**Reusable bottle-top vacuum filter, 500 mL**

**Who needs it and why**
- Teaching, water and biology laboratories clarify buffers and collect particles from samples every day.
- They want a washable filter funnel that sits directly on a collecting bottle, supplied with one bottle, instead of throwing away a plastic unit each time.

**What it must do**
- Take 500 mL in one pour, with at least 10 mm of freeboard and a mark every 50 mL.
- Collect the 500 mL in a bottle in which the filtrate can be seen.
- Use 47 mm membranes, 0.15 mm thick, with at least 11 cm² working.
- Run at 0.8 bar below atmosphere.
- Keep filtrate out of the pump hose.
- Let a gloved hand change the membrane within 30 seconds, with no tool but forceps. Nothing that is turned may need more than 2 N·m.

**What it must fit**
- GL45 bottle necks to DIN 168: thread 45 x 4 mm, bore 30 mm, 24 mm clear from rim to bead. The filter must also fit customers' own GL45 bottles.
- Vacuum hose of 8 mm bore. The connection must survive a sideways knock of 100 N.

**Limits**
- Height in use: 360 mm, to go under a shelf.
- Empty mass with bottle: 600 g.

**Environment**
- Aqueous liquids with up to 25% ethanol.
- No metal or adhesive in contact with sample or filtrate.
- Steam at 121 °C for 20 minutes. It may be taken apart for this.

**Business**
- 3,000 a year.
- Making cost of €45 complete, with tooling spread over five years.
- Processes and suppliers are open.

# The design

**What the vacuum and the hand ask for**

The brief asks for 0.8 bar. I size for 0.91 bar, so that a stronger pump does no harm. Over a 40 mm opening that is 0.091 MPa x π x 20² = 114 N on the membrane, and something stiff and well drained must carry it. A 40 mm opening gives 12.6 cm² and leaves 3.5 mm of a 47 mm membrane all round for sealing.

Besides the hose, three joints must hold air: funnel to membrane, membrane support to body, and body to bottle. Only the first is opened to change the membrane, so it gets the quick fastening.

**A wide cup on a narrow seat**

A straight tube over the 40 mm opening would need 500,000 / 1,257 = 398 mm of height for the liquid alone. That breaks the 360 mm limit. The cup therefore widens above a short neck to a 91 mm rim. It is 127 mm high, and 500 mL stands about 111 mm above the membrane.

A glass funnel would suit the liquids. At the bottle's 3.5 mm wall, though, its side weighs about 225 g, against 82 g for 2.2 mm of polyphenylsulfone (PPSU). The set would rise from 535 g to about 680 g, over the limit. PPSU also stands repeated steam, is clear enough to read a level through, and moulds with accurate locking lugs.

**Closing the funnel without tearing the membrane**

A separate spring clamp is one more loose part at every change. A screw thread is simple, but the funnel's foot rubs on the membrane as it tightens. From the first squeeze of the seal ring to full clamp there is 0.44 mm to take up. With a 4 mm pitch the foot, at 21.5 mm radius, would slide 0.44 / 4 x 135 = 15 mm.

I use four lugs under four tabs, with 6° ramps. Their lead is 17.4 mm, so the same slide is 3.4 mm. Both edges of the foot are rounded 0.5 mm. The funnel locks in 35°.

If friction is 0.25, its angle is 14°, well above 6°, so the lock stays set. Each newton of clamp then takes 26.3 x tan 20° + 0.25 x 21.5 = 15 N·mm, and 1.2 N·m gives 80 N. The foot's flat land runs from 20.5 to 22.5 mm radius, 270 mm², so the membrane's edge is pinched at 0.3 MPa, three times the vacuum. The lugs wedge about 11° before the end stops, which leaves 0.53 mm of further take-up for tolerances.

**The support disc is also the spring**

A rubber ring could supply the clamp force, but it would lose force as it takes a set. I let the ring only seal. The disc rests on a hard lip of 18 mm outer radius, and the foot presses 3.5 mm outside it, so the disc's edge bends. The sizes build in 0.05 mm of bending at the disc and 0.04 mm at the ramps. Vacuum on the disc's middle levers the edge up against the foot. I estimate that this adds about 70 N; it must be tested. Polypropylene relaxes under load too, so the clamp left after a long run must be measured.

The disc is polypropylene, 3 mm thick. A steel mesh is ruled out by the ban on metal. Nine ring grooves, 1 mm wide, lead into eight radial channels and sixteen 1.5 mm holes. Under the grooves 2.3 mm remains. A plain plate of that thickness on the lip would sag about 0.3 mm at full vacuum, so six ribs stand 0.3 mm below the disc to catch it.

Two notches let forceps under the membrane, which overhangs them by 1 mm. Six pegs centre the disc. If it is laid in upside down they hold the funnel 2.9 mm too high, and it cannot lock.

**Keeping filtrate and air apart**

Filtrate falls onto a cone and leaves by a central spout inside the bottle's neck. Air rises round the spout into the room under the cone and leaves through the hose barb. The lower edge of the air hole is about 20 mm above the spout's tip. The bore narrows inwards from 4.2 to 3.6 mm.

The barb's crests are 9 mm, which stretches an 8 mm hose by 12%. At its root a side load of 100 N on the tip, 16 mm away, gives about 25 MPa. The first ridge's root sees about as much, and the notch effect of its 0.5 mm rounding has still to be added.

**One adaptor instead of several joined pieces**

Socket, cone, spout, barb and GL45 sleeve could be moulded separately, but then they need adhesive or welding and leak tests. I make them as one piece, 62 mm across without the barb and 47 mm high, with twelve grip flutes.

The cost aim decides the material. PPSU costs several times as much as polycarbonate, so the adaptor is polycarbonate. The price is a rule for the user: undo all joints before autoclaving, because loaded polycarbonate crazes.

**The bottle**

Borosilicate glass 3.3 is clear and takes steam and ethanol. The wall is 3.5 mm, and 3.2 mm at the step in the shoulder, where vacuum gives 0.091 x 40.8 / 3.2 = 1.2 MPa. The base is pushed up and 5 mm thick. It is stressed more than the side wall: as a flat plate of 37 mm radius, held only at its edge, it would bend at 1.2 x 0.091 x 37² / 5² = 6 MPa. Brimful it holds about 600 mL.

**Tools for 3,000 a year**

- Funnel: injection moulded. The cup tapers nearly 3° and two jaws form the neck. A diaphragm gate in the bore fills the foot evenly, without a weld line across the sealing face, and is then cut out. The volume marks are only 0.1 mm deep, so the cup shrinks clear of them and its cavity stays in one piece.
- Adaptor: injection moulded, parted through the barb's axis. Blades from below form the tabs' ramps through windows, which saves four side actions. An unscrewing core forms the thread, so the gasket's recess, 42.2 mm, stays inside the thread's crests. One side pin makes the air bore.
- Disc: a plain two-plate injection mould, with grooves and holes along the pull.
- Bottle: blown in a split mould, then annealed.
- Gasket: die-cut from 3 mm silicone, which needs no mould.

**Bought parts**

The seal ring is a stock 35 x 2 mm silicone O-ring, 40 Shore A. It is stretched 3% round the lip, which limits its squeeze to 0.35 mm. The membrane is a stock 47 mm PES disc.

**Putting it together**

1. Press the gasket into the adaptor from below and stretch the O-ring round the lip.
2. Screw the adaptor onto the bottle, 2.5 turns.
3. Lay in the disc, grooves up, then the membrane.
4. Lower the funnel between the tabs and turn it clockwise until firm.

**Check against the brief**

- 500 mL and freeboard: met, about 16 mm.
- Marks every 50 mL: met, ten marks. They carry no figures; those at each 100 mL are longer.
- Bottle: met, clear, and 500 mL fills it to about 50 mm below the spout.
- Membrane: met, 47.4 mm seat and 12.6 cm².
- Vacuum: not shown. The stress in the bottle's base and heel must be worked out for the thinnest blown wall, and the whole set is to be tested.
- Dry hose: to be tested, with 20 mm between spout tip and air hole.
- Membrane change in 30 seconds: to be tested. Forceps are the only tool.
- Turning effort: to be tested. I expect 1.2 N·m at the funnel and up to 1.8 N·m at the bottle thread.
- GL45: met on the supplied bottle, 45 x 4 mm with 2.5 turns engaged; the adaptor reaches 16 mm below the rim, of 24 mm clear, and its 8 mm spout enters the 30 mm bore. Customers' own bottles are to be tested, and must be rated for vacuum.
- Hose: size met; the 100 N knock is missed, because about 2 N already tips the stack without the bench holder. The barb's own strength under the knock is to be tested.
- Height: met, 325 mm on the supplied bottle, which leaves 35 mm for the floor of the bench holder.
- Mass: met, about 535 g with the bottle, without the bench holder.
- 25% ethanol: to be tested on the loaded adaptor. I expect peaks near 15 MPa at the tabs under full vacuum. If they craze, the adaptor must be PPSU, at added cost.
- No metal or adhesive: met.
- Steam: to be tested for the adaptor's life, always taken apart.
- €45: not costed, which must be done before release, and the bench holder adds to it. The polycarbonate adaptor, die-cut gasket, stock ring and straight-pull tabs serve it.

Some weak spots remain. With a full funnel on an empty bottle, 10.2 N x 35 / 185 means that a side pull of about 2 N at the barb tips the stack, so the hose must be supported. That is not enough with glass under vacuum: the filter can't be released without a bench holder for the bottle, at added cost, that has kept the stack upright with the hose on, both full and almost empty, when it weighs half as much. The model doesn't include this bench holder yet. Its fastening has to be worked out first: 100 N at the barb, 185 mm up, turns the stack with 18.5 N·m, and a loose foot of 100 mm radius would need 185 N of weight, about 19 kg, to withstand that. The holder must therefore be fixed to the bench, in a way that the laboratories accept, and must neither press on the glass at one point nor hide the filtrate. A knock across the barb also turns the adaptor, with 100 N x 48 mm = 4.8 N·m against the 1.8 N·m that tightens it, so the holder must stop that too. The foot still turns on the membrane. The clamp is stiff: I estimate that a set of 0.02 mm in the membrane costs 10 to 20 N. Unlocking the funnel can also loosen the bottle thread, so the user holds the adaptor.

design.py (build123d, millimetres) builds the pieces and their assembly, and ends with product, the parts list, where each made piece names the folder of its shop programs. Its other words: bodies: what moves as one, the first standing still; joins: how the copies of a body hold; joints: a tree, each at 0 in the pose drawn; after: joints that move first; holds_by: the pair that keeps a setting, or hand, or load; stops: copies that meet at the end of a range; order: each copy with the way it comes from, and how far; show: about six seconds of the product at work; comes_out: pulls right out; prop: only held or worked on; carries: the load of its use; yearly: how many are made in a year; spec: the ratings, loads, sizes and flows of such a product; turn: leaves its place by turning.

FILE: design.py
"""Bottle-top vacuum filter: a 500 mL twist-lock funnel for 47 mm membranes, on a GL45 bottle."""
from bisect import bisect
from math import pi, radians, sin, tan

from build123d import *


# GL45 thread, DIN 168
THREAD_D, PITCH = 45, 4
THREAD_R = THREAD_D / 2
TURNS = 2.5

# Bottle: profiles are corners (r, z), or (r, z, R) where rounded
BOTTLE_R, BOTTLE_H, HEEL_R, STAND_R, PUSH_UP = 43, 176, 40.5, 35.5, 3
NECK_R, COLLAR_R, BEAD_R, BEAD_Z = 21, 22.8, 25, 148.5
GLASS, BASE_T, MOUTH_R = 3.5, 5, 15  # heavy walls for vacuum
THREAD_LOW, THREAD_TOP = 160.5, 174  # GL45 neck
BOTTLE_OUTER = [
    (0, PUSH_UP), (22, PUSH_UP, 20), (28, 0, 8), (STAND_R, 0, 1), (STAND_R + 1, 1.5, 2),  # base and standing ring
    (HEEL_R, 4.5, 7), (BOTTLE_R, 24, 100),  # heel
    (BOTTLE_R, 100, 12), (40.8, 106.5, 12), (39.5, 112.5, 12), (COLLAR_R, 139, 14),  # stepped shoulder
    (COLLAR_R, BEAD_Z - 2, 0.5), (BEAD_R, BEAD_Z - 1.5, 1), (BEAD_R, BEAD_Z + 1, 1.5), (NECK_R, BEAD_Z + 3.5, 2),  # bead
    (NECK_R, THREAD_LOW - 1.5, 1), (THREAD_R, THREAD_LOW), (THREAD_R, THREAD_TOP), (NECK_R, BOTTLE_H, 0.5), (0, BOTTLE_H)]
BOTTLE_INNER = [
    (0, PUSH_UP + BASE_T), (23, PUSH_UP + BASE_T, 20), (30, BASE_T, 6), (HEEL_R - GLASS, BASE_T + 1.5, 5), (BOTTLE_R - GLASS, 24, 100),
    (BOTTLE_R - GLASS, 99.5, 10), (36, 111.5, 10), (19, 138, 16), (18.5, BEAD_Z, 10), (MOUTH_R, 162, 20),
    (MOUTH_R, BOTTLE_H - 1, 1.5), (MOUTH_R + 2, BOTTLE_H + 1), (0, BOTTLE_H + 1)]

# Seals and membrane
GASKET_D, GASKET_BORE, GASKET_T, GASKET_SQUEEZE = 42.8, 36.6, 3, 0.35  # 50 Shore A
RECESS_R, RECESS_H = 21.1, 2.2  # grips the gasket; inside the thread's crests of 42.3, so the core unscrews
RING_BORE, CORD, RING_SHORE, RING_SQUEEZE = 35, 2, 40, 0.35  # only a seal: about 30 N seat the disc
MEMBRANE_D, MEMBRANE_T, OPEN_D = 47, 0.15, 40  # 47 mm filter

# Support disc. It rests on the adaptor's lip, inside the funnel's foot: its overhanging edge is
# the spring of the clamp, and vacuum on its middle levers that edge up, harder against the foot.
DISC_D, DISC_T = 50, 3
DISC_GIVE = 0.05  # preload: the locked funnel bends the edge so far down over the lip
SEAT_D, SEAT_H, SEAT_LEAD = MEMBRANE_D + 0.4, 1.2, 0.4  # 47 mm filter seat
NOTCH_W, NOTCH_R, NOTCHES_APART = 8, 22.5, 135  # forceps pass under the membrane; one or the other faces a gap between tabs
PEGS, PEG_W, PEG_T, PEG_H, PEG_PLAY = 6, 4, 1.2, 3, 0.2  # centre the disc; upside down they keep the funnel from locking
GROOVES, GROOVE_W, GROOVE_PITCH, GROOVE_DEPTH = 9, 1, 2, 0.7
CHANNELS, CHANNEL_W, CHANNEL_DEPTH = 8, 1.2, 1.2
DRAIN_D, DRAIN_RADII = 1.5, (5.5, 13.5)

# Adaptor, heights from its lower edge
ADAPTOR_Z, ADAPTOR_R, ADAPTOR_H = 160, 31, 47
LOW_EDGE, TOP_EDGE = 1.8, 0.8
DRAFT = tan(radians(1))
FLUTES, FLUTE_R, FLUTE_DEPTH = 12, 6, 1
BARB_Z, BARB_TIP, RIDGES = 25.5, 48, (35.5, 40.5)
CREST_R, STEM_R, NOSE_R, NOSE_L, RIDGE_ROOT = 4.5, 4.1, 3.4, 2.5, 0.5  # for hose of 8 mm bore
BARB_PLACE = Location((0, 0, BARB_Z), (0, 90, 0))
AIR_R, AIR_TAPER = 2.1, 0.01
WALL = 2.5
CEILING = BOTTLE_H + GASKET_T - GASKET_SQUEEZE - ADAPTOR_Z
DECK = CEILING + WALL
SLEEVE_THREAD = THREAD_TOP - TURNS * PITCH - ADAPTOR_Z
SOCKET_R, WINDOW_R, SKIRT_R, SLEEVE_R, TAB_R = 27.4, 27.9, 28.2, 25, 25.5
PEDESTAL_IN, PEDESTAL_OUT, DISC_Z = 18, 21.5, 35
LIP_R, LIP_W, GLAND_W, GLAND_DROP = 18, 1.5, 2.4, 0.2  # the ring is stretched 3% round the lip, in a groove
SPOUT_R, SPOUT_WALL, SPOUT_TIP, CONE_LOW = 2.5, 1.5, 3, 29.5
RIB_T, CONE_RIBS, RIB_GAP = 1.2, 6, 0.3
SLEEVE_TOP_R = SLEEVE_R + CEILING * DRAFT / 2
LEDGE = DISC_Z - CORD + RING_SQUEEZE
EDGE_Z = DISC_Z - DISC_GIVE
FOOT_Z = EDGE_Z + DISC_T + MEMBRANE_T

# Twist lock: a self-locking wedge. 1.2 N m clamps the membrane with about 80 N, and full vacuum adds 70 N.
LUGS, LUG_R, LUG_ARC, LUG_T, LEAD_IN = 4, 27.1, 34, 3, 1
RAMP, RAMP_Z, RAMP_FALL, TAB_ROOT = 6, 43.5, tan(radians(3)), 0.8
RAMP_GIVE = 0.04  # interference of the ramps, by which tabs and lugs spring under that clamp
TAB_W, STOP_W, TAB_AT = 16, 3, 50  # the load falls on the full wall between two flutes
SPARE_TURN, LOCK_TURN = 12, 35  # the lugs wedge short of the end stops, which takes up 0.5 either way
RAMP_R = (TAB_R + LUG_R) / 2
RAMP_LEAD = round(2 * pi * RAMP_R * tan(radians(RAMP)), 1)
LOCK_AT = TAB_AT + LUG_ARC / 2 + SPARE_TURN

# Funnel, heights from its foot
FUNNEL_H, RIM_R, RIM_ROUND, CUP_WALL = 127, 45.5, 0.5, 2.2
SHOULDER_R, SHOULDER_Z, SHOULDER_ROUND = 40, 17, 15
THROAT_R, THROAT_Z = 24.2, 11
FOOT_R, FOOT_ROUND = 23, 0.5  # both edges are rounded, to spare the membrane
LAND_H = 2.5  # straight part of the bore, where the gate is cut out
LUG_TOP = RAMP_Z + RAMP_LEAD * SPARE_TURN / 360 + RAMP_GIVE - FOOT_Z
CUP_OUTER = [(0, 0), (FOOT_R, 0), (THROAT_R, THROAT_Z, 2), (SHOULDER_R, SHOULDER_Z, SHOULDER_ROUND),
             (RIM_R, FUNNEL_H), (0, FUNNEL_H)]
CUP_INNER = [(0, 0), (OPEN_D / 2, 0), (OPEN_D / 2, LAND_H), (THROAT_R - 2.6, THROAT_Z + 1.4, 4),
             (SHOULDER_R - CUP_WALL, SHOULDER_Z + 1.6, SHOULDER_ROUND - CUP_WALL), (RIM_R - CUP_WALL, FUNNEL_H), (0, FUNNEL_H)]
CAPACITY, TICK_ML, TICK_AT = 500, 50, 112  # mL, mL a tick, degrees from the barb
TICK_LONG, TICK_SHORT, TICK_W, TICK_DEPTH = 14, 9, 0.6, 0.1  # shallower than the cup shrinks in its mould

OUTWARD = (1, 0, 0)
ON_BASE = (Align.CENTER, Align.CENTER, Align.MIN)


def section(points, plane=Plane.XZ):
    """A face through the corners (r, z); (r, z, R) is a rounded corner."""
    with BuildSketch(plane) as sketch:
        Polygon(*[p[:2] for p in points], align=None)
        for r, z, radius in (p for p in points if len(p) == 3):
            fillet(sketch.vertices().sort_by_distance((r, z, 0))[0], radius)
    return sketch.sketch


def make_bottle():
    with BuildPart() as bottle:
        revolve(section(BOTTLE_OUTER))
        revolve(section(BOTTLE_INNER), mode=Mode.SUBTRACT)
    return bottle.part


def make_gasket():
    with BuildPart() as gasket:
        with BuildSketch():
            Circle(GASKET_D / 2)
            Circle(GASKET_BORE / 2, mode=Mode.SUBTRACT)
        extrude(amount=GASKET_T)
    return gasket.part


def flute():
    """The hollow of one grip flute, drafted both ways from the parting line."""
    low, high, end_r = BARB_Z - ADAPTOR_H, BARB_Z + ADAPTOR_H, FLUTE_R + ADAPTOR_H * DRAFT
    with BuildPart() as hollow:
        revolve(section([(0, low), (end_r, low), (FLUTE_R, BARB_Z), (end_r, high), (0, high)]))
    return hollow.part


def under_ramp(r):
    """The room under a ramp that is centred on +X at z = 0, out to a rounded edge at r."""
    with BuildPart() as room:
        revolve(section([(0, -RAMP_Z), (r + RAMP_Z / 5, -RAMP_Z), (r, (RAMP_R - r) * RAMP_FALL, TAB_ROOT), (0, RAMP_R * RAMP_FALL)]))
    return Rot(RAMP, 0, 0) * room.part


def window(low_r=WINDOW_R, high_r=SOCKET_R):
    """The tapered room under one tab, open downward; its step is the end stop."""
    half, stop_low, top = TAB_W / 2, RAMP_Z - LUG_T, RAMP_Z + 1
    back, flare = -half - STOP_W, 3 * DRAFT * (RAMP_Z - CEILING)
    with BuildPart() as room:
        extrude(section([(back - flare, CEILING), (half + flare, CEILING), (half, top), (-half, top), (-half, stop_low), (back, stop_low)],
                        Plane.YZ), amount=ADAPTOR_R, dir=OUTWARD)
        revolve(section([(SLEEVE_R, 0), (low_r, 0), (high_r, top), (TAB_R, top), (SLEEVE_TOP_R, CEILING)]), mode=Mode.INTERSECT)
    return room.part


def tab():
    """One locking tab with its end stop and lead-ins, before the ramp is cut."""
    half, low, top = TAB_W / 2, RAMP_Z - LUG_T, ADAPTOR_H
    back = -half - STOP_W
    with BuildPart() as block:
        extrude(section([(back, low), (half, low), (half, top - LEAD_IN), (half - LEAD_IN, top), (back + LEAD_IN, top),
                         (back + 0.1, top - LEAD_IN)], Plane.YZ), amount=ADAPTOR_R, dir=OUTWARD)
        revolve(section([(TAB_R, low), (SKIRT_R + 0.5, low), (SKIRT_R + 0.5, top), (TAB_R + 0.7, top), (TAB_R + 0.1, top - LEAD_IN)]),
                mode=Mode.INTERSECT)
    return block.part


def barb():
    """The hose barb: a blended root, two ridges with rounded roots and a tapered nose."""
    first, second = RIDGES
    with BuildPart() as nipple:
        revolve(section([(0, SKIRT_R), (CREST_R + 1, SKIRT_R), (CREST_R + 1, ADAPTOR_R - 1), (CREST_R - 0.1, ADAPTOR_R + 1, 2),
                         (STEM_R, first, RIDGE_ROOT), (CREST_R, first + 0.2), (STEM_R, second, RIDGE_ROOT), (CREST_R, second + 0.2),
                         (CREST_R - 0.2, BARB_TIP - NOSE_L, 3), (NOSE_R, BARB_TIP, 0.4), (0, BARB_TIP)]))
    return BARB_PLACE * nipple.part


def air_bore(end=BARB_TIP):
    """The vacuum passage, from the room under the cone out through the barb."""
    start = PEDESTAL_IN - 1
    start_r, end_r = (AIR_R + (x - BARB_TIP) * AIR_TAPER for x in (start, end))
    with BuildPart() as bore:
        revolve(section([(0, start), (start_r, start), (end_r, end), (0, end)]))
    return BARB_PLACE * bore.part


def rib(points):
    """A radial rib of that outline, drafted away from its root, which is the first corner."""
    root = points[0][1]
    tip = max((z for _, z in points), key=lambda z: abs(z - root))
    half = RIB_T / 2 + abs(tip - root) * DRAFT * 0.6
    with BuildPart() as blade:
        extrude(section(points), amount=RIB_T, both=True)
        extrude(section([(-half, root), (half, root), (RIB_T / 2, tip), (-RIB_T / 2, tip)], Plane.YZ),
                amount=ADAPTOR_R, dir=OUTWARD, mode=Mode.INTERSECT)
    return blade.part


def make_adaptor():
    lip_in, spout_out, step = LIP_R - LIP_W, SPOUT_R + SPOUT_WALL, CEILING - RECESS_H
    gland_out, gland_top = LIP_R + GLAND_W, DISC_Z - GLAND_DROP
    rib_in, rib_out = DRAIN_RADII[0] + DRAIN_D, DRAIN_RADII[1] - DRAIN_D
    with BuildPart() as adaptor:
        revolve(section([
            # skirt, barrel and socket
            (SKIRT_R, 0), (ADAPTOR_R - BARB_Z * DRAFT, 0, LOW_EDGE), (ADAPTOR_R, BARB_Z),
            (ADAPTOR_R - (ADAPTOR_H - BARB_Z) * DRAFT, ADAPTOR_H, TOP_EDGE),
            (SOCKET_R + LEAD_IN, ADAPTOR_H), (SOCKET_R, ADAPTOR_H - LEAD_IN), (SOCKET_R - 0.25, DECK, 1.2),
            # pedestal, with the seal ring's groove and the lip that seats the disc
            (PEDESTAL_OUT + 0.15, DECK, 1.2), (PEDESTAL_OUT, gland_top, 0.4), (gland_out, gland_top, 0.2), (gland_out, LEDGE, 0.3),
            (LIP_R, LEDGE, 0.3), (LIP_R, DISC_Z, 0.3), (lip_in, DISC_Z, 0.3),
            # cone and spout
            (lip_in, LEDGE, 0.6), (SPOUT_R + 0.3, CONE_LOW, 2), (SPOUT_R, SPOUT_TIP), (spout_out, SPOUT_TIP),
            (spout_out + 0.3, CONE_LOW - WALL + 0.4, 1), (PEDESTAL_IN - 0.15, LEDGE - WALL + 0.3, 1),
            # gasket recess and GL45 sleeve
            (PEDESTAL_IN, CEILING), (RECESS_R, CEILING), (RECESS_R, step), (THREAD_R, step), (THREAD_R, SLEEVE_THREAD),
            (THREAD_R + 0.3, SLEEVE_THREAD - 0.5), (THREAD_R + 0.4, 0), (SLEEVE_R, 0), (SLEEVE_TOP_R, CEILING), (SKIRT_R - 0.2, CEILING)]))
        with PolarLocations(ADAPTOR_R - FLUTE_DEPTH + FLUTE_R, FLUTES, 180 / FLUTES):
            add(flute(), mode=Mode.SUBTRACT)
        add(barb())
        # bridge that carries the air bore to the pedestal
        half = AIR_R + SPOUT_WALL
        extrude(section([(-half - 0.1, DECK - 1), (half + 0.1, DECK - 1), (half, BARB_Z + half, 3),
                         (-half, BARB_Z + half, 3)], Plane.YZ.offset(PEDESTAL_OUT - 1)),
                amount=SKIRT_R - PEDESTAL_OUT + 1, dir=OUTWARD)
        # ribs that catch the disc under vacuum, between its two rings of drain holes
        with PolarLocations(0, CONE_RIBS):
            add(rib([(rib_in - 0.2, CONE_LOW), (rib_out + 0.2, CONE_LOW + 1.5), (rib_out, DISC_Z - RIB_GAP), (rib_in, DISC_Z - RIB_GAP)]))
        # ribs behind the flutes that tie the sleeve to the skirt
        for side in (1, -1):
            with PolarLocations(0, LUGS, side * 180 / FLUTES):
                add(rib([(SLEEVE_R - 1, CEILING + 1), (SKIRT_R + 0.5, CEILING + 1), (SKIRT_R + 0.5, 0), (SLEEVE_R - 1, 0)]))
        add(air_bore(), mode=Mode.SUBTRACT)
        # twist lock: each ramp blends into the wall
        with PolarLocations(0, LUGS, TAB_AT):
            add(tab())
            add(window() & Pos(0, 0, RAMP_Z) * under_ramp(SOCKET_R), mode=Mode.SUBTRACT)
    return adaptor.part


def make_seal_ring():
    """The O-ring as stretched round the lip."""
    with BuildPart() as ring:
        Torus(LIP_R + CORD / 2, CORD / 2)
    return ring.part


def peg():
    """One of the pegs under the disc that stand round the pedestal."""
    inner = PEDESTAL_OUT + PEG_PLAY
    with BuildPart() as block:
        extrude(section([(inner, 0), (inner, -PEG_H + 1), (inner + 0.4, -PEG_H), (inner + PEG_T, -PEG_H), (inner + PEG_T, 0)]),
                amount=PEG_W / 2, both=True)
    return block.part


def make_disc():
    groove_radii = [OPEN_D / 2 - k * GROOVE_PITCH for k in range(GROOVES)]
    channel_in, channel_out = groove_radii[-1] - GROOVE_W / 2, OPEN_D / 2 - GROOVE_W / 2
    top = DISC_T + SEAT_H
    with BuildPart() as disc:
        revolve(section([(0, 0), (DISC_D / 2 - 0.1, 0, 0.4), (DISC_D / 2, DISC_T), (DISC_D / 2, top), (SEAT_D / 2 + SEAT_LEAD, top),
                         (SEAT_D / 2, top - SEAT_LEAD), (SEAT_D / 2, DISC_T), (0, DISC_T)]))
        with BuildSketch():
            with PolarLocations(NOTCH_R + NOTCH_W / 2, 2, angular_range=NOTCHES_APART, endpoint=True):
                RectangleRounded(NOTCH_W, NOTCH_W, 1.5)
        extrude(amount=top, mode=Mode.SUBTRACT)
        with PolarLocations(0, PEGS, 180 / PEGS):
            add(peg())
        with BuildSketch(Plane.XY.offset(DISC_T)):
            for r in groove_radii:
                Circle(r)
                Circle(r - GROOVE_W, mode=Mode.SUBTRACT)
        extrude(amount=-GROOVE_DEPTH, mode=Mode.SUBTRACT)
        with BuildSketch(Plane.XY.offset(DISC_T)):
            with PolarLocations((channel_in + channel_out) / 2, CHANNELS):
                Rectangle(channel_out - channel_in, CHANNEL_W)
        extrude(amount=-CHANNEL_DEPTH, mode=Mode.SUBTRACT)
        for r in DRAIN_RADII:
            with PolarLocations(r, CHANNELS):
                Hole(DRAIN_D / 2)
    return disc.part


def make_membrane():
    with BuildPart() as membrane:
        Cylinder(MEMBRANE_D / 2, MEMBRANE_T, align=ON_BASE)
    return membrane.part


def lug():
    """One locking lug, its thick end on +X: a ramp on top, and lead-ins below and at the end that enters first."""
    nose, low = -LUG_R * sin(radians(LUG_ARC)), LUG_TOP - LUG_T
    with BuildPart() as block:
        extrude(section([(nose, low - 0.2, LEAD_IN), (0, low - 0.2), (0, THROAT_Z), (nose + LUG_T * 2, THROAT_Z),
                         (nose, low + LUG_T / 2)], Plane.YZ), amount=LUG_R, dir=OUTWARD)
        revolve(section([(FOOT_R - 1, low - 0.1), (LUG_R - LEAD_IN, low), (LUG_R, low + LEAD_IN), (LUG_R, THROAT_Z), (FOOT_R - 1, THROAT_Z)]),
                mode=Mode.INTERSECT)
        add(Location((0, 0, LUG_TOP), (0, 0, -LUG_ARC / 2)) * under_ramp(LUG_R), mode=Mode.INTERSECT)
    return block.part


def level(ml):
    """The height, to 0.1, at which that much liquid stands over the membrane."""
    room = section(CUP_INNER).face()

    def held(tenths):
        wet = room.split(Plane.XY.offset(tenths / 10), Keep.BOTTOM)
        return 2 * pi * wet.center().X * wet.area / 1000

    return bisect(range(FUNNEL_H * 10), ml, lo=1, key=held) / 10


def ticks():
    """What the volume scale's ticks take out of the cup's outside."""
    with BuildPart() as marks:
        for ml in range(TICK_ML, CAPACITY + 1, TICK_ML):
            with Locations((RIM_R / 2, 0, level(ml))):
                Box(RIM_R, TICK_SHORT if ml % 100 else TICK_LONG, TICK_W)
        revolve(section([(max(r - TICK_DEPTH, 0), *rest) for r, *rest in CUP_OUTER]), mode=Mode.SUBTRACT)
    return marks.part


def make_funnel():
    with BuildPart() as funnel:
        revolve(section(CUP_OUTER))
        revolve(section(CUP_INNER), mode=Mode.SUBTRACT)
        fillet(funnel.edges().group_by(Axis.Z)[-1], RIM_ROUND)
        fillet(funnel.edges().group_by(Axis.Z)[0], FOOT_ROUND)
        with PolarLocations(0, LUGS):
            add(lug())
        add(ticks(), rotation=(0, 0, TICK_AT - LOCK_AT), mode=Mode.SUBTRACT)
    return funnel.part


if __name__ == "__main__":
    # Gasket, seal ring, disc and lugs are drawn unloaded, so they overlap what presses on them.
    assembly = Compound(children=[
        Location((0, 0, 0)) * make_bottle(),  # Bottle-1
        Location((0, 0, ADAPTOR_Z + CEILING - GASKET_T)) * make_gasket(),  # Bottle gasket-1
        Location((0, 0, ADAPTOR_Z)) * make_adaptor(),  # Adaptor-1
        Location((0, 0, ADAPTOR_Z + (LEDGE + EDGE_Z) / 2)) * make_seal_ring(),  # Seal ring-1
        Location((0, 0, ADAPTOR_Z + EDGE_Z), (0, 0, -90)) * make_disc(),  # Support disc-1
        Location((0, 0, ADAPTOR_Z + EDGE_Z + DISC_T)) * make_membrane(),  # Membrane-1
        Location((0, 0, ADAPTOR_Z + FOOT_Z), (0, 0, LOCK_AT)) * make_funnel(),  # Funnel-1
    ])

UP, DOWN = [0, 0, 1], [0, 0, -1]
BOTTLE_THREAD = {"male": True, "d": THREAD_D, "pitch": PITCH, "from": [0, 0, THREAD_LOW], "to": [0, 0, THREAD_TOP]}
ADAPTOR_THREAD = {"male": False, "d": THREAD_D, "pitch": PITCH, "from": [0, 0, SLEEVE_THREAD], "to": [0, 0, CEILING - RECESS_H]}
LIFT, PICK = 50, 25
VACUUM = 0.91  # bar below the atmosphere
THREAD_TURN, GASKET_TURN = 360 * TURNS, 360 * GASKET_SQUEEZE / PITCH
BARB_END = [BARB_TIP, 0, ADAPTOR_Z + BARB_Z]
ADAPTOR_GRIP = [0, -ADAPTOR_R, ADAPTOR_Z + BARB_Z]
FUNNEL_GRIP = [0, -SHOULDER_R - 1, ADAPTOR_Z + FOOT_Z + 40]
RIM_GRIP = [0, -RIM_R, ADAPTOR_Z + FOOT_Z + FUNNEL_H - 5]
MEMBRANE_GRIP = [0, -MEMBRANE_D / 2, ADAPTOR_Z + FOOT_Z]
DISC_GRIP = [0, -NOTCH_R, ADAPTOR_Z + DISC_Z + DISC_T / 2]
GASKET_PAIR = [["Bottle gasket-1", "Bottle-1"], ["Adaptor-1", "Bottle-1"]]
LOCK_PAIRS = [["Funnel-1", "Adaptor-1"], ["Funnel-1", "Membrane-1"], ["Seal ring-1", "Support disc-1"], ["Support disc-1", "Adaptor-1"]]
GIVE = DISC_GIVE + RAMP_GIVE
WEDGE_TURN, RING_TURN = 360 * GIVE / RAMP_LEAD, 360 * (GIVE + RING_SQUEEZE) / RAMP_LEAD

product = {
    "name": "Bottle-top vacuum filter, 500 mL",
    "yearly": 3000,
    "pieces": {
        "Bottle": {"folder": "bottle", "material": "borosilicate glass 3.3", "finish": "clear", "threads": [BOTTLE_THREAD]},
        "Bottle gasket": {"folder": "gasket", "material": "silicone", "finish": "white rubber"},
        "Adaptor": {"folder": "adaptor", "material": "PC", "finish": "white plastic", "threads": [ADAPTOR_THREAD]},
        "Seal ring": {"bought": f"ORING {RING_BORE}x{CORD} silicone {RING_SHORE} Shore A", "material": "silicone", "finish": "red rubber"},
        "Support disc": {"folder": "disc", "material": "PP medical", "finish": "white plastic"},
        "Membrane": {"bought": "PES membrane filter disc 47 mm, 0.45 um", "material": "PES", "finish": "white", "grams": 0.1, "prop": True},
        "Funnel": {"folder": "funnel", "material": "PPSU", "finish": "#d89a38 clear plastic"},
    },
    "bodies": {"bottle": ["Bottle-1"], "adaptor": ["Adaptor-1", "Bottle gasket-1", "Seal ring-1"],
               "disc": ["Support disc-1"], "membrane": ["Membrane-1"], "funnel": ["Funnel-1"]},
    "joins": [["Bottle gasket-1", "Adaptor-1", "press"]],  # the thread's crests, drawn plain, also keep it in
    "joints": [
        {"name": "thread", "type": "screw", "on": "bottle", "moves": "adaptor", "at": [0, 0, BOTTLE_H], "axis": UP, "pitch": PITCH,
         "range": [0, THREAD_TURN], "comes_out": True, "holds_by": ["Bottle gasket-1", "Bottle-1"]},
        # The ramps' friction keeps the turn set; only the lifted funnel is held by hand.
        {"name": "lock", "type": "turn-slide", "on": "adaptor", "moves": "funnel", "at": [0, 0, ADAPTOR_Z + RAMP_Z], "axis": UP,
         "range": {"turn": [0, LOCK_TURN], "slide": [0, LIFT]}, "after": {"lock.turn": LOCK_TURN}, "comes_out": True, "holds_by": "hand"},
        {"name": "membrane", "type": "slide", "on": "disc", "moves": "membrane", "at": [0, 0, ADAPTOR_Z + FOOT_Z], "axis": UP,
         "range": [0, PICK], "comes_out": True, "after": {"lock.slide": LIFT}},
        {"name": "disc", "type": "slide", "on": "adaptor", "moves": "disc", "at": [0, 0, ADAPTOR_Z + DISC_Z], "axis": UP,
         "range": [0, PICK], "comes_out": True, "after": {"lock.slide": LIFT}, "holds_by": "hand"},
    ],
    "stops": [{"joint": "lock.turn", "at": 0, "between": ["Funnel-1", "Adaptor-1"]},
              {"joint": "lock.turn", "at": LOCK_TURN, "between": ["Funnel-1", "Adaptor-1"]}],
    "order": [
        {"put": ["Bottle-1"]},
        {"group": "base", "steps": [
            {"put": ["Adaptor-1"]},
            {"put": ["Bottle gasket-1"], "from": DOWN, "travel": 25},
            {"put": ["Seal ring-1"], "from": UP, "travel": 25}]},
        {"put": ["@base"], "from": UP, "travel": 25},  # screwed on
        {"put": ["Support disc-1"], "from": UP, "travel": 25},
        {"put": ["Membrane-1"], "from": UP, "travel": 25},
        {"put": ["Funnel-1"], "from": UP, "travel": 25, "turn": {"at": [0, 0, 0], "axis": UP, "angle": LOCK_TURN}},
    ],
    "show": [
        {"move": {"lock.turn": LOCK_TURN}, "seconds": 0.8}, {"move": {"lock.slide": LIFT}, "seconds": 0.8},
        {"move": {"membrane": PICK}, "seconds": 0.6}, {"move": {"membrane": 0}, "seconds": 0.6},
        {"move": {"lock.slide": 0}, "seconds": 0.8}, {"move": {"lock.turn": 0}, "seconds": 0.8},
        {"move": {"thread": THREAD_TURN}, "seconds": 1.2}, {"move": {"thread": 0}, "seconds": 1.2}],
    "carries": [{"on": ["Support disc-1"], "newtons": 134}],  # full vacuum on the membrane, and a full funnel
    "spec": {
        "size": [None, 2 * RIM_R, 325], "grams": 535,
        "mates": [["Bottle-1", "GL45 neck"], ["Adaptor-1", "GL45 cap"], ["Support disc-1", "filter 47"], ["Membrane-1", "filter disc 47"]],
        "wetted": ["Funnel-1", "Membrane-1", "Support disc-1", "Seal ring-1", "Adaptor-1", "Bottle gasket-1", "Bottle-1"],
        "meets": ["water", "ethanol", "autoclave"], "range_c": [4, 121], "bar": -VACUUM,
        "limits": "polycarbonate adaptor: ethanol to 30%, autoclaved with all joints undone; the hose is supported",
        "loads": [{"in": "Bottle-1", "bar": -VACUUM}, {"on": "Adaptor-1", "newtons": 40, "way": [-1, 0, 0], "at": BARB_END},
                  {"on": "Adaptor-1", "newtons": 100, "way": DOWN, "at": BARB_END}, {"joint": "lock.turn", "newton_metres": 5}],
        "flows": [
            {"of": "air", "bar": -VACUUM, "in": [0, 0, BEAD_Z], "out": [BARB_TIP - 1, 0, ADAPTOR_Z + BARB_Z], "bore": 3.5},
            {"of": "water", "bar": 0, "in": [0, DRAIN_RADII[0], ADAPTOR_Z + DISC_Z + 1], "out": [0, 0, ADAPTOR_Z + SPOUT_TIP + 1], "bore": 1.2}],
        "acts": [
            {"act": "screw cap close", "joint": "thread", "from": THREAD_TURN, "to": 0, "grip": "Adaptor-1", "at": ADAPTOR_GRIP, "hold": "Bottle-1",
             "by": GASKET_PAIR, "curve": [[THREAD_TURN, 20], [GASKET_TURN, 30], [GASKET_TURN / 2, 800], [0, 1800]], "source": "usual values"},
            {"act": "place membrane", "joint": "membrane", "from": PICK, "to": 0, "grip": "Membrane-1", "at": MEMBRANE_GRIP, "hold": "Adaptor-1",
             "by": [], "curve": [[PICK, 0], [0, 0.01]], "source": "worked"},
            {"act": "lower funnel", "joint": "lock.slide", "from": LIFT, "to": 0, "grip": "Funnel-1", "at": FUNNEL_GRIP, "hold": "Adaptor-1",
             "by": [], "curve": [[LIFT, -1], [0, -1]], "source": "worked"},
            {"act": "twist lock close", "joint": "lock.turn", "from": LOCK_TURN, "to": 0, "grip": "Funnel-1", "at": FUNNEL_GRIP, "hold": "Adaptor-1",
             "by": LOCK_PAIRS, "curve": [[LOCK_TURN, 10], [RING_TURN, 20], [RING_TURN / 2, 220], [WEDGE_TURN, 450], [0, 1200]], "source": "worked"},
            {"act": "hose on barb", "mate": "hose 8", "from": 15, "to": 0, "at": BARB_END, "hold": "Adaptor-1",
             "by": ["hose stretched over the ridges"], "curve": [[15, 0], [12, 15], [7, 24], [2, 35], [0, 38]], "source": "usual values"},
            {"act": "hose off barb", "mate": "hose 8", "from": 0, "to": 15, "at": BARB_END, "hold": "Adaptor-1",
             "by": ["hose stretched over the ridges"], "curve": [[0, 0], [1, 45], [3, 28], [8, 16], [15, 0]], "source": "usual values"},
            {"act": "twist lock open", "joint": "lock.turn", "from": 0, "to": LOCK_TURN, "grip": "Funnel-1", "at": FUNNEL_GRIP, "hold": "Adaptor-1",
             "by": LOCK_PAIRS, "curve": [[0, 750], [WEDGE_TURN, 280], [RING_TURN / 2, 140], [RING_TURN, 20], [LOCK_TURN, 10]], "source": "worked"},
            {"act": "lift funnel", "joint": "lock.slide", "from": 0, "to": LIFT, "grip": "Funnel-1", "at": RIM_GRIP, "hold": "Adaptor-1",
             "by": [], "curve": [[0, 1], [LIFT, 1]], "source": "worked"},
            {"act": "thin pick", "joint": "membrane", "from": 0, "to": PICK, "grip": "Membrane-1", "at": MEMBRANE_GRIP, "hold": "Adaptor-1",
             "by": ["suction"], "curve": [[0, 0.3], [3, 0.01], [PICK, 0.01]], "source": "usual values"},
            {"act": "lift out disc", "joint": "disc", "from": 0, "to": PICK, "grip": "Support disc-1", "at": DISC_GRIP, "hold": "Adaptor-1",
             "by": ["suction"], "curve": [[0, 0.3], [1, 0.05], [PICK, 0.05]], "source": "usual values"},
            {"act": "screw cap open", "joint": "thread", "from": 0, "to": THREAD_TURN, "grip": "Adaptor-1", "at": ADAPTOR_GRIP, "hold": "Bottle-1",
             "by": GASKET_PAIR, "curve": [[0, 1000], [GASKET_TURN / 2, 450], [GASKET_TURN, 30], [THREAD_TURN, 20]], "source": "usual values"},
            {"act": "lift", "mate": "bench", "from": 0, "to": 50, "grip": "Bottle-1", "at": [0, -BOTTLE_R, BOTTLE_H / 2],
             "by": [], "curve": [[0, 5.3], [50, 5.3]], "source": "worked"}],
    },
}
